**Hand-over after the customer visit: eyelash curler**

The customer runs a chain of beauty shops and wants an own-label eyelash curler. It is the hand-held kind, worked like scissors with thumb and forefinger in two loops. It holds the upper lashes for about five seconds against a soft cushion, so that they keep an upward curl. They want 500,000 a year.

What it has to do:

- Follow the upper eyelid at the lash line, an arc of 14 to 20 mm radius, and take at least 24 mm of lash line in one go.
- Open at least 6 mm for the lashes to enter.
- Put at least 30 N on the lashes from a 10 N squeeze. Users squeeze with 3 to 10 N, and nothing may stay bent after 10 N.
- Work with thumb and forefinger no more than 80 mm apart, measured between the middles of the loops.
- Take fingertips in openings of at least 12 × 18 mm, comfortable on bare skin.
- When shut, fit a pouch pocket of 125 × 75 × 40 mm and weigh no more than 30 g.
- Last two years of daily use, about 4,000 squeezes. The cushion wears sooner, and the user must be able to change it at home without tools.

It lives in a damp bathroom, gets mascara and skin oil on it, and is wiped with a wet cloth. It must not rust in that time. Nothing sharp may touch the lid.

The maker is a small-metalware factory. It can't put single pieces on a lathe or mill at this volume, and assembly is bench work with simple fixtures.

**Design reasoning**

**Force against opening**

Two demands pull against each other: 30 N at the lashes from 10 N at the fingers, and a 6 mm opening with the fingers no more than 80 mm apart. The first wants a short working arm, the second a long one.

The obvious layout is plain scissors, with the cushion carried on the moving handle. For 30 N the cushion's arm can be at most a third of the finger's. Half a loop and the rim of the head take about 20 mm of the 125 mm, so the cushion sits at most 105 / 4 = 26 mm from the pivot. There a 6 mm opening tips it by 6/26 rad, or 13°. It also closes on a swing, so the far side of an arc 5 mm deep sinks in about a fifth further than the near side, and the curl comes out uneven.

So I separate the lever from the jaw. The lever ends in a short crank, a link joins the crank to the jaw, and the jaw slides on two parallel posts toward a fixed curved plate. In a tool of about 110 mm, the line of the pinch passes 44 mm from the pivot, so a 12 mm crank gives 10 × 44 / 12 = 37 N before friction. A 16 mm crank would give 28 N, which is too little. A 9 mm crank with the same swing would open only about 5.4 mm.

With 40° of swing the jaw travels 8.1 mm along the posts. The posts lean 20° forward and the cushion lies at a slant to them, so the clear opening is less than the travel: about 7.2 mm at the middle.

**One wire that becomes two posts**

The fixed half needs a finger loop at one end and two posts at the other. A single strand of 2.5 mm wire has only one free end. It would also carry the pinch at 10 × 44 / 1.53 = 288 MPa, too near the 355 MPa yield of the lever's S355 steel. A doubled wire halves the stress to 144 MPa, and its two ends become the posts. The lever is doubled in the same way.

The fork, where the strands part, and the pivot settle the wire size. Each post takes 20 N, 13 mm out from the root: 20 × 13 / 1.53 = 170 MPa sideways at the fork. With 2 mm wire this would be 330 MPa, and a strand pressed to 1.2 mm for the pivot would be only 2.6 mm wide, too little round a 2 mm hole. With 3 mm wire, frame and lever gain about 7 g, which takes the tool to 31 g. I choose 2.5 mm.

**A thin pivot**

Four round strands side by side would make a 10 mm pivot. I press each strand to a flat 1.2 mm thick and up to 4.4 mm wide, which keeps about the wire's section area. The stack is then 4.9 mm thick. The lever's two flats run between the frame's two cheeks.

The cheeks settle the frame's steel. Beside the pivot hole they are so narrow that S355 would begin to yield below 8 N. So the frame is hard-drawn low-carbon wire, C10D, ordered with a yield of at least 600 MPa. It can be bent, pressed flat and welded, though the edges of the flats are to be checked for cracks. The plate's welds soften only the post tips, where the stress is low. Lever and link are S355.

The rivet is 1.9 mm in 2.0 mm holes. Ten microns of nickel on every face leave 0.06 mm of play. Only the rivet's tail is hollow, so rolling it over doesn't swell the shank inside the lever.

**A jaw that may rock**

The crank tip moves on an arc and the jaw on a straight line. A hinge at the jaw would take up the difference, at the price of two more joints. The difference is only about 2° of rocking over the whole travel, so I weld the link to the jaw and let the jaw's eyes rock on the posts. The eyes bear on the posts with one 0.6 mm thickness of strip. Their holes are 2.8 mm wide and 3.2 mm fore and aft, because the posts pass at 22°.

The link is a wishbone of 2.2 mm wire. Its fold turns in the crank tip. Its legs spread to 17 mm between centres and push on the unpierced floor of the jaw. At 40° they land in the frame's fork, just where they begin to spread, and that is the open stop. There is no hard closed stop: the cushion ends the stroke and the hand sets the force.

**What touches the eye**

The plate is 0.8 mm DC01 strip, about 7 mm high, with its working edges rounded to 0.2 mm. Riveting it to the posts would put heads beside the corner of the eye. Instead its ends stand on small ledges pressed into the post tips and are projection welded there.

The jaw is a channel drawn from 0.6 mm DC01, open at the top. The cushion is a silicone strip. Its 2.9 mm foot sits in a 2.8 mm channel, with a bead on each side that makes it 3.2 mm wide. Glue would hold it too, but then nobody could change it at home. At the middle, the plate's edge lands within about 0.2 mm of the cushion's highest line.

Each loop is lined with a ring of thermoplastic elastomer, grooved to sit on the wire. Both loops have the same shape, so one mould serves both.

**Making half a million**

Frame, lever and link come off a wire former. Press tools then coin the flats on frame and lever, with an anvil between the strands, and pierce both strands in one stroke so that the holes line up. One grinding pass levels the link's two ends.

The rivet is cold headed. The jaw is blanked, drawn, trimmed and then pierced; holes made before drawing would move. The plate is blanked and formed. The cushion's mould parts at its shoulder, so no parting line crosses the crown. The finger ring needs two side slides for its groove. No part is bought ready-made.

**Order of assembly**

1. Thread the lever's tip along the link into its fold, and weld the link's ends under the jaw.
2. Slide the jaw's eyes over the post tips, with the lever between the fork's arms.
3. Stand the plate on its ledges, set its edge over the channel with a gauge, and weld it.
4. Nickel plate the whole, with the lever swung clear of the cheeks so that the pivot faces are coated.
5. Bring the lever down, put in the ready-plated rivet and roll its tail to a light drag.
6. Press in the cushion and spring in the two rings. The rubber comes last, away from the baths.

**Check against the brief**

- Lid arc, 14 to 20 mm: met. The hollow face is 16.1 mm square to the posts; along the slanting working edge it runs from about 15 to 18 mm.
- Lash line, 24 mm: met, about 27 mm.
- Opening, 6 mm: met, 7.2 mm at the middle, where it is least.
- 30 N from 10 N: not shown yet. 37 N leaves 7 N for friction at eyes, link and rivet, which has to be worked out and then tested. If it takes more, an 11 mm crank would give 40 N and still open about 6.6 mm.
- Nothing bent after 10 N: open, because the cheeks have too little in hand. With fore-and-aft bending added, I estimate about 200 MPa at the fork, against the frame's 600 MPa. The cheeks take the same sideways moment across their thin side: 20 × 13 × 6 / (3.8 × 1.2²) = 285 MPa at their 3.8 mm ends, and about 360 MPa with fore-and-aft bending. Beside the 2 mm pivot hole only 2.4 mm of their width is left, and there the sideways moment alone gives 20 × 13 × 6 / (2.4 × 1.2²) = 451 MPa, which is past the yield of S355. Fore-and-aft bending, shared by two cheeks of 3.5 mm³ section modulus, adds 10 × 44 / (2 × 3.5) = 63 MPa. That makes 514 MPa with square edges. The flats' 0.4 mm roundings raise it to about 570 MPa, against 600 MPa, and the notch of the hole comes on top. These sums leave out the plate, which keeps the post tips from closing in and so eases fork and cheeks. By how much has to be worked out, together with the notch and 4,000 squeezes; if it isn't enough, the cheeks must be made wider or thicker, which takes thicker wire. A 10 N squeeze must then prove the cheeks before release.
- Finger spread, 80 mm: met, about 70 mm fully open.
- Finger openings, 12 × 18 mm: met, 14 × 21 mm. Comfort is to be tested.
- Pocket and mass: met, 110 × 65 × 36 mm and 24 g.
- Cushion changed without tools: no glue or fastener holds it; how well it stays and how easily it comes out are to be tested.
- 4,000 squeezes, and no rust: to be tested. Eyes, link and pivot rub on 0.01 mm of nickel over plain steel; where it wears through, the parts must be of stainless steel.
- Nothing sharp on the lid: missed. The plate's working edges are rounded, but the trimmed rim of the jaw's channel, the pierced edges of its eyes and the rear ends of the plate's tabs stay as the press leaves them, apart from tumbling, and need checking by touch. So near the eye that isn't enough: before release the press must round them too, at the price of another stroke on jaw and plate. How far it can round them has to be worked out first: the eyes bear on only 0.6 mm of strip, and their holes reach into the bend between floor and wall, so every rounding there takes away bearing. The model still has these edges unrounded.

Some weak spots remain. A hard pinch, not far beyond the brief's range, can bend the tool for good: without the plate's help the cheeks begin to yield at the pivot hole by about 10.5 N and the lever's shanks at about 25 N, and the fork follows at about 30 N. A closing stop would protect them, but it would also cap the force as the cushion wears. The rivet's drag will ease with use, and then the handles hang loose. The link's round fold runs in a plain hole and will wear a little. The eyes keep 0.26 mm of play across the head, so the posts must be set to pitch in the press tool. Nickel touches the lid for seconds at a time, so the pack must warn anyone who is allergic to it. The customer has still to be asked whether that will do; if not, the parts at the lid need another finish.

design.py (build123d, millimetres) builds the pieces and their assembly, and ends with product, the parts list, where each made piece names the folder of its shop programs. Its other words: bodies: what moves as one, the first standing still; joins: how the copies of a body hold; joints: a tree, each at 0 in the pose drawn; holds_by: the pair that keeps a setting, or hand, or load; stops: copies that meet at the end of a range; loops: pins that close a linkage; order: each copy with the way it comes from, and how far; show: about six seconds of the product at work; stands: false if it is held, hung or bolted down; set: formed after fitting; along: threaded on before the wire is fixed; yearly: how many are made in a year; spec: the ratings, loads, sizes and flows of such a product.

FILE: design.py
"""Scissor-handled eyelash curler, shut. Sizes run from the pivot, with z along the frame's shank."""
from math import cos, radians, sqrt, tan

from build123d import *


# Doubled wire of frame and lever, and its coined flats
WIRE_STEEL = "structural steel S355"
FRAME_STEEL = "hard-drawn steel C10D"  # yield at least 600 MPa, for the narrow cheeks beside the pivot hole
WIRE, STRAND_Y = 2.5, 1.3
FLAT_T, FLAT_W, FLAT_END_W, FLAT_EDGE_R = 1.2, 4.4, 3.8, 0.4
COAT = 0.01  # nickel; it fills the room between the pivot's four layers

# Finger loop, from the corner of its neck
LOOP_W, LOOP_L, LOOP_SLOPE = 19.8, 29.6, 23
NECK_R, LOOP_RADII = 6, (13, 11.5, 8)
JOG, JOG_R = 6, 10  # both strands step into the loop's plane

# Frame
SHANK = 29.8
CHEEK_FROM, CHEEK_TO, CHEEK_RUN_OUT = -4.4, 3.7, 2
HEEL_Z, CROTCH_Z, CROTCH_R, FORK_Z, FORK_R = -7.5, 6.8, 3, 24.7, 9
POST_Y, POST_LEAN, POST_L, TIP_R = 15.5, 20, 25.6, 0.9
SEAT_Y, SEAT_D, SEAT_L = 14.55, 2.6, 8.2  # a seat is coined on each post and swells it; its ledge sets the plate's height
PIP_D, PIP_PITCH, PIP_TAPER = 1.4, 3.6, 40  # two weld projections on each seat
PIP_H, PIP_WELDED = 0.3, 0.1  # as coined, and as the weld leaves them

# Lever
PIVOT_FLAT, CRANK, CRANK_ANGLE = 8.8, 12, 54
TIP_FLAT_FROM, TIP_FLAT, NOSE_R, RUN_OUT = 8.7, 6.2, 1.5, 1
LINK_HOLE = 2.9  # lets the link's bends through
KNEE, KNEE_ANGLE, KNEE_R, LEVER_SHANK = 14.5, 37, 5, 21.2
OPEN, SQUEEZE = 40, 3  # the lever's swing each way from where the plate lies on the pad

# Semi-tubular rivet
HEAD_D, HEAD_H, HEAD_RIM = 3, 0.9, 0.3
PIVOT_HOLE, RIVET_D = 2, 1.9
BORE_D, BORE_SUNK, ROLL_D, ROLL_H, ROLL_R = 1.2, 0.3, 2.8, 0.4, 0.3  # the hollow tail and its roll

# Link
LINK_D, LEG_Y, LEG_R, LEG_RISE = 2.2, 8.5, 5, 10
FOLD_Y, FOLD_R, FOLD_BACK, LEG_PARALLEL = 2.7, 2.6, 0.25, 16.3  # open, the legs land in the fork where they start to spread

# Jaw, from the top of its floor midway between the eyes
JAW_AT, JAW_TILT = 12.7, 2
JAW_BULGE, JAW_W, JAW_H = 11.3, 4, 2.8
EYE_D, EYE_H, EYE_BLEND, RAMP_FROM, RAMP_TO = 5, 1.4, 3, 1.5, 3.7
JAW_T, JAW_CORNER_R = 0.6, 0.5
EYE_HOLE, HOLE_STRETCH = 2.8, 0.4  # oval, as the posts pass at a slant

# Pad
PAD_H, PAD_LIP, PAD_ARC, PAD_END_SLOPE = 4.8, 0.6, 125, 30
PAD_GRIP, PAD_BITE = 0.1, 0.1  # squeeze in the channel and under the plate
BEAD_R, BEAD_GRIP = 0.6, 0.4  # a bead on each side of the foot holds it in the channel

# Plate: its bulge from the posts' plane, its top from the pivot
PLATE_BULGE, PLATE_TOP, PLATE_FLARE = 9.7, 48.1, 0.8
PLATE_EDGE_R = 0.2  # on the edges that meet lashes and eyelid
PLATE_T, TAB_BACK, TAB_FRONT, TAB_R = 0.8, 0.8, 1.6, 2

# Finger insert, from the middle of the wire
RING_IN, RING_OUT, RING_EDGE_R = 2.9, 1.1, 1.6
RING_DROP, RING_CORNER_R = 0.4, 3.6
RING_T, GROOVE_W, GROOVE_R = 4.6, 2.4, 1.1
RING_GRIP = 0.1  # the ring is larger than its loop by this all round

LEAN, PIVOT_HEIGHT = 15, 63

LEAF_Y = COAT  # inner face of the lever's flats
CHEEK_Y = LEAF_Y + FLAT_T + 2 * COAT  # inner face of the frame's cheeks
ARM_Y = CHEEK_Y + WIRE / 2  # the frame's strands at the pivot
GRIP_Y = CHEEK_Y + FLAT_T  # the rivet's head and roll bear here
TAB_Y = SEAT_Y - PIP_WELDED
ARC_R = (POST_Y**2 + JAW_BULGE**2) / (2 * JAW_BULGE)
ARC_X = JAW_BULGE - ARC_R
LEG_X = ARC_X + sqrt(ARC_R**2 - LEG_Y**2)
SLANT = POST_LEAN + JAW_TILT  # of the posts to the jaw
PAD_FOOT = JAW_H - JAW_T

POSE = Pos(0, 0, PIVOT_HEIGHT) * Rot(0, LEAN, 0)
POSTS = Pos(0, 0, FORK_Z) * Rot(0, POST_LEAN, 0)
JAW = POSTS * Pos(0, 0, JAW_AT) * Rot(0, -SLANT, 0) * Pos(0, 0, JAW_T / 2)
PLATE = POSTS * Pos(0, 0, JAW_AT + (JAW_T / 2 + PAD_H - PAD_BITE) / cos(radians(SLANT)))
LEVER = Rot(0, -CRANK_ANGLE, 0)
FRAME_LOOP = Pos(0, 0, -SHANK)
LEVER_LOOP = Pos(0, 0, -KNEE) * Rot(0, KNEE_ANGLE, 0) * Pos(0, 0, -LEVER_SHANK)
PLATE_H = (PLATE_TOP - PLATE.position.Z) / cos(radians(POST_LEAN))  # at the posts
EYES = [(0, -POST_Y), (0, POST_Y)]


def at(place, x=0, y=0, z=0):
    return (place * Pos(x, y, z)).position


def rear(point):
    return Vector(point.X, -point.Y, point.Z)


def bent_wire(points, radii, d=WIRE):
    """Round wire through the corner points, bent at each to its radius."""
    with BuildPart() as part:
        with BuildLine() as path:
            FilletPolyline(points, radius=radii)
        with BuildSketch(Plane(points[0], z_dir=points[1] - points[0])):
            Circle(d / 2)
        sweep(path=path.wire())
    return part.part


def teardrop(inset=0, drop=0):
    """Corners (x, z) of a finger loop, starting at its neck."""
    slope = radians(LOOP_SLOPE)
    top = [(x, -x * tan(slope) - (inset + drop) / cos(slope)) for x in (inset, LOOP_W - inset)]
    return [*top, (LOOP_W - inset, inset - LOOP_L), (inset, inset - LOOP_L)]


def handle_path(place, side, front, front_radii=()):
    """A doubled wire: along the front strand's corners, round the loop, and back along the rear strand."""
    loop = [(0, -STRAND_Y, 0), (JOG, 0, -JOG * tan(radians(LOOP_SLOPE)))]
    loop += [(x, 0, z) for x, z in teardrop()[1:]] + [(0, 0, -JOG), (0, STRAND_Y, 0)]
    points = [*front, *(at(place, side * x, y, z) for x, y, z in loop), *map(rear, front[::-1])]
    return points, [*front_radii, NECK_R, JOG_R, *LOOP_RADII, JOG_R, JOG_R, *front_radii[::-1]]


def lever_path(end_z):
    return handle_path(LEVER_LOOP, 1, [Vector(0, -STRAND_Y, z) for z in (end_z, -KNEE)], [KNEE_R])


def frame_path(front, radii=()):
    """The strands meet at the neck and part toward the pivot, where they straddle the lever."""
    return handle_path(FRAME_LOOP, -1, [*front, Vector(0, -ARM_Y, HEEL_Z)], [*radii, JOG_R])


def arm_corners():
    """The front post and its arm of the fork, from the tip down."""
    return [at(POSTS, y=-POST_Y, z=POST_L), at(POSTS, y=-POST_Y), Vector(0, -ARM_Y, CROTCH_Z)]


def link_path(beyond=0):
    """The wishbone, with its legs ending at the underside of the jaw, or so far beyond it."""
    eye, foot, up = at(LEVER, y=-FOLD_Y, z=CRANK), at(JAW, LEG_X, -LEG_Y, -JAW_T), Plane(POSTS).z_dir
    knee = foot - up * LEG_RISE
    way = Vector(knee.X - eye.X, 0, knee.Z - eye.Z).normalized()
    front = [foot + up * beyond, knee, eye + way * LEG_PARALLEL, eye - way * FOLD_BACK]
    return [*front, *map(rear, front[::-1])], [LEG_R, LEG_R, FOLD_R, FOLD_R, LEG_R, LEG_R]


def coined_flat(y, z, length, *rounds):
    """A flat of the front strand, from z upward. It runs out into round wire at the planes given, or ends in a nose."""
    with BuildPart() as flat:
        with BuildSketch(Plane.XZ.offset(y)) as outline:
            with BuildLine():
                for side in (-1, 1):
                    ThreePointArc((side * FLAT_END_W / 2, z), (side * FLAT_W / 2, z + length / 2), (side * FLAT_END_W / 2, z + length))
                for height in (z, z + length):
                    Line((-FLAT_END_W / 2, height), (FLAT_END_W / 2, height))
            make_face()
            if len(rounds) == 1:
                fillet(outline.vertices().group_by(Axis.Y)[-1], NOSE_R)
        extrude(amount=FLAT_T)
        square = flat.faces().filter_by(Axis.Z).sort_by(Axis.Z)[:len(rounds)].edges()
        fillet([edge for edge in flat.edges().filter_by(Plane.XZ) if edge not in square], FLAT_EDGE_R)
        for end, plane in zip(flat.faces().filter_by(Axis.Z).sort_by(Axis.Z), rounds):
            loft([end, Face(Wire.make_circle(WIRE / 2, plane))])
    return flat.part


def make_frame(pip_h=PIP_WELDED):
    foot, root = (Plane((0, -ARM_Y, z)) for z in (CHEEK_FROM - CHEEK_RUN_OUT, CHEEK_TO + CHEEK_RUN_OUT))
    swell, seat = Plane(POSTS * Pos(0, -POST_Y, POST_L - SEAT_L)), PLATE * Plane.XZ.offset(SEAT_Y).location
    with BuildPart() as arm:
        add(bent_wire([swell.origin, *arm_corners()[1:], root.origin], [FORK_R, CROTCH_R]))
        with BuildSketch(swell):
            Circle(SEAT_D / 2)
        extrude(amount=SEAT_L)
        fillet(arm.faces().sort_by(Axis(POSTS))[-1].edges(), TIP_R)
        with BuildSketch(seat):
            with Locations(Rot(0, 0, SLANT)):
                Rectangle(2 * PLATE_H, 2 * PLATE_H, align=(Align.CENTER, Align.MIN))
        extrude(amount=-WIRE, mode=Mode.SUBTRACT)
        with BuildSketch(seat):
            with Locations((0, PLATE_H / 2)), GridLocations(0, PIP_PITCH, 1, 2):
                Circle(PIP_D / 2)
        extrude(amount=pip_h, dir=(0, 1, 0), taper=PIP_TAPER)
        add(coined_flat(CHEEK_Y, CHEEK_FROM, CHEEK_TO - CHEEK_FROM, foot, root))
        with Locations(Plane.XZ.offset(CHEEK_Y + FLAT_T)):
            Hole(PIVOT_HOLE / 2)
    with BuildPart() as frame:
        add(bent_wire(*frame_path([foot.origin])))
        add([arm.part, arm.part.mirror(Plane.XZ)])
    return frame.part


def make_lever():
    round_z = PIVOT_FLAT / 2 + RUN_OUT
    foot, crank_from, crank_to = (Plane((0, -STRAND_Y, z)) for z in (-round_z, round_z, TIP_FLAT_FROM - RUN_OUT))
    with BuildPart() as crank:
        add(coined_flat(LEAF_Y, -PIVOT_FLAT / 2, PIVOT_FLAT, foot, crank_from))
        with BuildSketch(crank_from):
            Circle(WIRE / 2)
        extrude(amount=TIP_FLAT_FROM - RUN_OUT - round_z)
        add(coined_flat(LEAF_Y, TIP_FLAT_FROM, TIP_FLAT, crank_to))
        with Locations(Plane.XZ.offset(LEAF_Y + FLAT_T)):
            Hole(PIVOT_HOLE / 2)
            with Locations((0, CRANK)):
                Hole(LINK_HOLE / 2)
    with BuildPart() as lever:
        add(bent_wire(*lever_path(-round_z)))
        add([crank.part, crank.part.mirror(Plane.XZ)])
    return lever.part


def make_rivet(tail_length=0):
    """Its roll draws the four layers together, to a light drag. With a tail length: before it is rolled."""
    floor, end = BORE_SUNK - GRIP_Y, -GRIP_Y - tail_length
    with BuildPart() as rivet:
        with BuildSketch(Plane.XZ):
            with BuildLine():
                Polyline((0, GRIP_Y + HEAD_H), (0, floor), (BORE_D / 2, floor), (BORE_D / 2, end), (RIVET_D / 2, end),
                         (RIVET_D / 2, GRIP_Y), (HEAD_D / 2, GRIP_Y), (HEAD_D / 2, GRIP_Y + HEAD_RIM))
                TangentArc((0, GRIP_Y + HEAD_H), (HEAD_D / 2, GRIP_Y + HEAD_RIM), tangent=(1, 0))
            make_face()
            if not tail_length:
                with Locations((BORE_D / 2, end)):
                    Rectangle((ROLL_D - BORE_D) / 2, ROLL_H, align=(Align.MIN, Align.MAX))
                fillet(vertices().group_by(Axis.Y)[0], ROLL_R)
        revolve(axis=Axis.Z)
    return rivet.part


def make_link():
    with BuildPart() as link:
        add(bent_wire(*link_path(LINK_D), LINK_D))
        split(bisect_by=Plane(JAW).offset(-JAW_T), keep=Keep.BOTTOM)  # the legs' ends lie flat under the jaw's floor
    return link.part


def jaw_form(inset, height):
    """The outside of the drawn channel, or with an inset its inside."""
    with BuildPart() as form:
        with BuildSketch(Plane.XY.offset(inset - JAW_T)) as plan:
            SlotArc(Edge.make_three_point_arc((0, -POST_Y), (JAW_BULGE, 0), (0, POST_Y)), JAW_W - 2 * inset)
            with Locations(*EYES):
                Circle(EYE_D / 2 - inset)
            fillet(plan.edges().sort_by(SortBy.RADIUS)[-2:].vertices(), EYE_BLEND + inset)
        extrude(amount=height)
        fillet(form.edges().group_by(Axis.Z)[0], JAW_CORNER_R + JAW_T - inset)
    return form.part


def make_jaw():
    with BuildPart() as jaw:
        add(jaw_form(0, JAW_H))
        add(jaw_form(JAW_T, JAW_H), mode=Mode.SUBTRACT)
        with BuildSketch(Plane.XZ.shift_origin((0, 0, -JAW_T))):  # the walls fall to the eyes
            Polygon((-EYE_D, EYE_H), (RAMP_FROM, EYE_H), (RAMP_TO, JAW_H), (-EYE_D, JAW_H), align=None)
        extrude(amount=POST_Y + EYE_D, both=True, mode=Mode.SUBTRACT)
        with BuildSketch():
            with Locations(*EYES):
                SlotCenterToCenter(HOLE_STRETCH, EYE_HOLE)
        extrude(amount=JAW_T, both=True, mode=Mode.SUBTRACT)
    return jaw.part


def make_pad():
    foot, lip = JAW_W / 2 - JAW_T + PAD_GRIP / 2, JAW_W / 2 + PAD_LIP
    start, end = (Pos(ARC_X, 0) * Rot(0, 0, side * PAD_ARC / 2) * Pos(ARC_R, 0) for side in (-1, 1))
    with BuildPart() as pad:
        with BuildSketch(Plane(start * Rot(90, 0, 0))) as section:
            with BuildLine():
                Polyline((-foot, PAD_FOOT), (-foot, 0), (foot, 0), (foot, PAD_FOOT), (lip, PAD_FOOT))
                EllipticalCenterArc(((lip - foot) / 2, PAD_FOOT), (lip + foot) / 2, PAD_H - PAD_FOOT, arc_size=180)
            make_face()
            fillet(section.vertices().group_by(Axis.Y)[0], JAW_CORNER_R)
            with Locations((0, PAD_FOOT / 2)), GridLocations(JAW_W - 2 * JAW_T + BEAD_GRIP - 2 * BEAD_R, 0, 2, 1):
                Circle(BEAD_R)
        revolve(axis=Axis((ARC_X, 0, 0), (0, 0, 1)), revolution_arc=PAD_ARC)
        slope = Plane(end * Pos(0, 0, PAD_FOOT) * Rot(90 + PAD_END_SLOPE, 0, 0))  # the crown's ends clear the posts
        split(bisect_by=slope)
        split(bisect_by=Plane(rear(slope.origin), z_dir=rear(slope.z_dir)))
    return pad.part


def plate_form(inset, back):
    """The plate's convex face, or with an inset its hollow face, filled to behind the posts. It flares above its tabs."""
    rise, sections = PLATE_BULGE * tan(radians(POST_LEAN)), []
    for k in range(3):
        with BuildSketch(Plane.XY.offset(PLATE_H + k * rise)) as plan:
            with BuildLine():
                Polyline((TAB_FRONT, -TAB_Y), (-back - 2 * inset, -TAB_Y), (-back - 2 * inset, TAB_Y), (TAB_FRONT, TAB_Y))
                ThreePointArc((TAB_FRONT, -TAB_Y), (PLATE_BULGE + k**2 * PLATE_FLARE, 0), (TAB_FRONT, TAB_Y))
            make_face()
            fillet(plan.vertices().group_by(Axis.X)[-1], TAB_R)
            if inset:
                offset(amount=-inset)
        sections.append(plan.sketch.face())
    with BuildPart() as form:
        loft(sections)
        extrude(sections[0], amount=2 * PLATE_H, dir=(0, 0, -1))
    return form.part


def make_plate():
    bottom = Plane(Rot(0, -SLANT, 0))  # the working edge lies parallel to the pad
    top = Plane(Pos(0, 0, PLATE_H) * Rot(0, -POST_LEAN, 0))
    with BuildPart() as plate:
        add(plate_form(0, TAB_BACK))
        add(plate_form(PLATE_T, TAB_BACK), mode=Mode.SUBTRACT)
        split(bisect_by=bottom)
        split(bisect_by=top, keep=Keep.BOTTOM)
        rims = plate.faces().filter_by(bottom) + plate.faces().filter_by(top)
        fillet([edge for edge in rims.edges() if edge.center().X > 0], PLATE_EDGE_R)
    return plate.part


def ring(inside, outside, thickness, edge_r, drop=0):
    """A teardrop ring with round edges, reaching so far inside and outside the middle of the wire."""
    with BuildPart() as part:
        with BuildSketch(Plane.XZ):
            for inset, mode in ((-outside, Mode.ADD), (inside, Mode.SUBTRACT)):
                with BuildLine():
                    FilletPolyline(teardrop(inset, drop), radius=[r - inset for r in (RING_CORNER_R, *LOOP_RADII)], close=True)
                make_face(mode=mode)
        extrude(amount=thickness / 2, both=True)
        fillet(part.faces().filter_by(Axis.Y).edges(), edge_r)
    return part.part


def make_finger_insert():
    # The groove for the wire widens toward the neck, from the line where the two strands step aside
    top, side = Vector(JOG, 0, -JOG * tan(radians(LOOP_SLOPE))), Vector(0, 0, -JOG)
    across = Plane(top, (top - side).cross(Vector(Y=1)), top - side)
    reach, half = across.to_local_coords(Vector()).X, GROOVE_W / 2
    with BuildPart() as flare:
        with BuildSketch(across):
            Polygon((0, -half), (reach, -half - STRAND_Y), (reach, half + STRAND_Y), (0, half), align=None)
        extrude(amount=2 * JOG, both=True)
        add(ring(WIRE / 2 - RING_GRIP, WIRE, RING_T, GROOVE_R), mode=Mode.INTERSECT)
    with BuildPart() as insert:
        add(ring(RING_IN, RING_OUT, RING_T, RING_EDGE_R, RING_DROP))
        add([ring(WIRE / 2 - RING_GRIP, WIRE, GROOVE_W, GROOVE_R), flare.part], mode=Mode.SUBTRACT)
    return insert.part


if __name__ == "__main__":
    finger_insert = make_finger_insert()
    assembly = Compound(children=[
        POSE * make_frame(),  # Frame-1
        POSE * LEVER * make_lever(),  # Lever-1
        POSE * Rot(90, 0, 0) * make_rivet(),  # Rivet-1
        POSE * make_link(),  # Link-1
        POSE * JAW * make_jaw(),  # Jaw-1
        POSE * JAW * make_pad(),  # Pad-1
        POSE * PLATE * make_plate(),  # Plate-1
        POSE * FRAME_LOOP * Rot(0, 0, 180) * finger_insert,  # Finger insert-1
        POSE * LEVER * LEVER_LOOP * finger_insert,  # Finger insert-2
    ])

UP_POSTS, FORWARD = Plane(POSE * POSTS).z_dir, Plane(POSE * JAW).x_dir
product = {
    "name": "Eyelash curler",
    "yearly": 500000,
    "pieces": {
        "Frame": {"folder": "frame", "material": FRAME_STEEL, "finish": "nickel"},
        "Lever": {"folder": "lever", "material": WIRE_STEEL, "finish": "nickel"},
        "Rivet": {"folder": "rivet", "material": "cold-heading steel C10C", "finish": "nickel", "set": True},
        "Link": {"folder": "link", "material": WIRE_STEEL, "finish": "nickel"},
        "Jaw": {"folder": "jaw", "material": "steel DC01", "finish": "nickel"},
        "Plate": {"folder": "plate", "material": "steel DC01", "finish": "nickel"},
        "Pad": {"folder": "pad", "material": "silicone", "finish": "black rubber"},  # 50 Shore A
        "Finger insert": {"folder": "finger_insert", "material": "TPE", "finish": "black rubber"},
    },
    "bodies": {
        "frame": ["Frame-1", "Rivet-1", "Plate-1", "Finger insert-1"],
        "lever": ["Lever-1", "Finger insert-2"],
        "jaw": ["Link-1", "Jaw-1", "Pad-1"],
    },
    "joins": [
        ["Rivet-1", "Frame-1", "stake"],  # only the hollow tail is rolled, so the shank doesn't swell in the lever
        ["Plate-1", "Frame-1", "weld"],  # projection welded at the pips, while a gauge in the shut jaw holds the edge over the channel
        ["Link-1", "Jaw-1", "weld"],  # each leg is resistance butt welded to the unpierced floor, and pushes on it
        ["Pad-1", "Jaw-1", "press"],
        # The groove's two lips catch the wire between them
        ["Finger insert-1", "Frame-1", "snap"],
        ["Finger insert-2", "Lever-1", "snap"],
    ],
    "joints": [
        # No latch or spring: the fingers move the lever both ways, against the rivet's light drag
        {"name": "open", "type": "hinge", "on": "frame", "moves": "lever", "at": at(POSE), "axis": [0, -1, 0], "range": [-SQUEEZE, OPEN], "holds_by": "hand"},
        {"name": "link", "type": "hinge", "on": "lever", "moves": "jaw", "at": at(POSE * LEVER, z=CRANK), "axis": [0, -1, 0]},
    ],
    "loops": [{"type": "slot", "between": ["frame", "jaw"], "at": at(POSE * POSTS, z=JAW_AT), "axis": [0, 1, 0], "along": UP_POSTS}],
    "stops": [
        {"joint": "open", "at": -SQUEEZE, "between": ["Pad-1", "Plate-1"]},  # no hard stop: the pad gives this far under 10 N at the loops, and further under more
        {"joint": "open", "at": OPEN, "between": ["Link-1", "Frame-1"]},
    ],
    "order": [
        {"put": ["Frame-1"]},
        {"group": "crank", "steps": [{"put": ["Link-1"]}, {"put": ["Lever-1"], "along": "Link-1"}, {"put": ["Jaw-1"], "from": UP_POSTS, "travel": 10}]},
        {"put": ["@crank"], "from": UP_POSTS, "travel": 110},
        {"put": ["Plate-1"], "from": UP_POSTS, "travel": 15},
        # The metal is plated now, with the lever swung up out of the cheeks and its strands sprung apart on the rack's hook.
        {"put": ["Rivet-1"], "from": [0, -1, 0], "travel": 10},
        {"put": ["Pad-1"], "from": FORWARD, "travel": 20},  # laid in from above with the jaw open, and seated by shutting it
        {"put": ["Finger insert-1", "Finger insert-2"], "from": [0, -1, 0], "travel": 10},  # each is folded and let spring out into its loop
    ],
    "show": [
        {"move": {"open": OPEN}, "seconds": 1.4},
        {"move": {"open": 0}, "seconds": 1.2},
        {"move": {"open": -SQUEEZE}, "seconds": 0.7},
        {"move": {"open": OPEN}, "seconds": 1.4},
        {"move": {"open": 0}, "seconds": 1.3},
    ],
    "stands": False,
    "spec": {
        "size": [65, 36, 108],
        "grams": 24,
        "loads": [{"joint": "open", "newtons": 10}, {"on": "Plate-1", "newtons": 40, "way": UP_POSTS}],  # the fingers, and the pad that they drive
    },
}
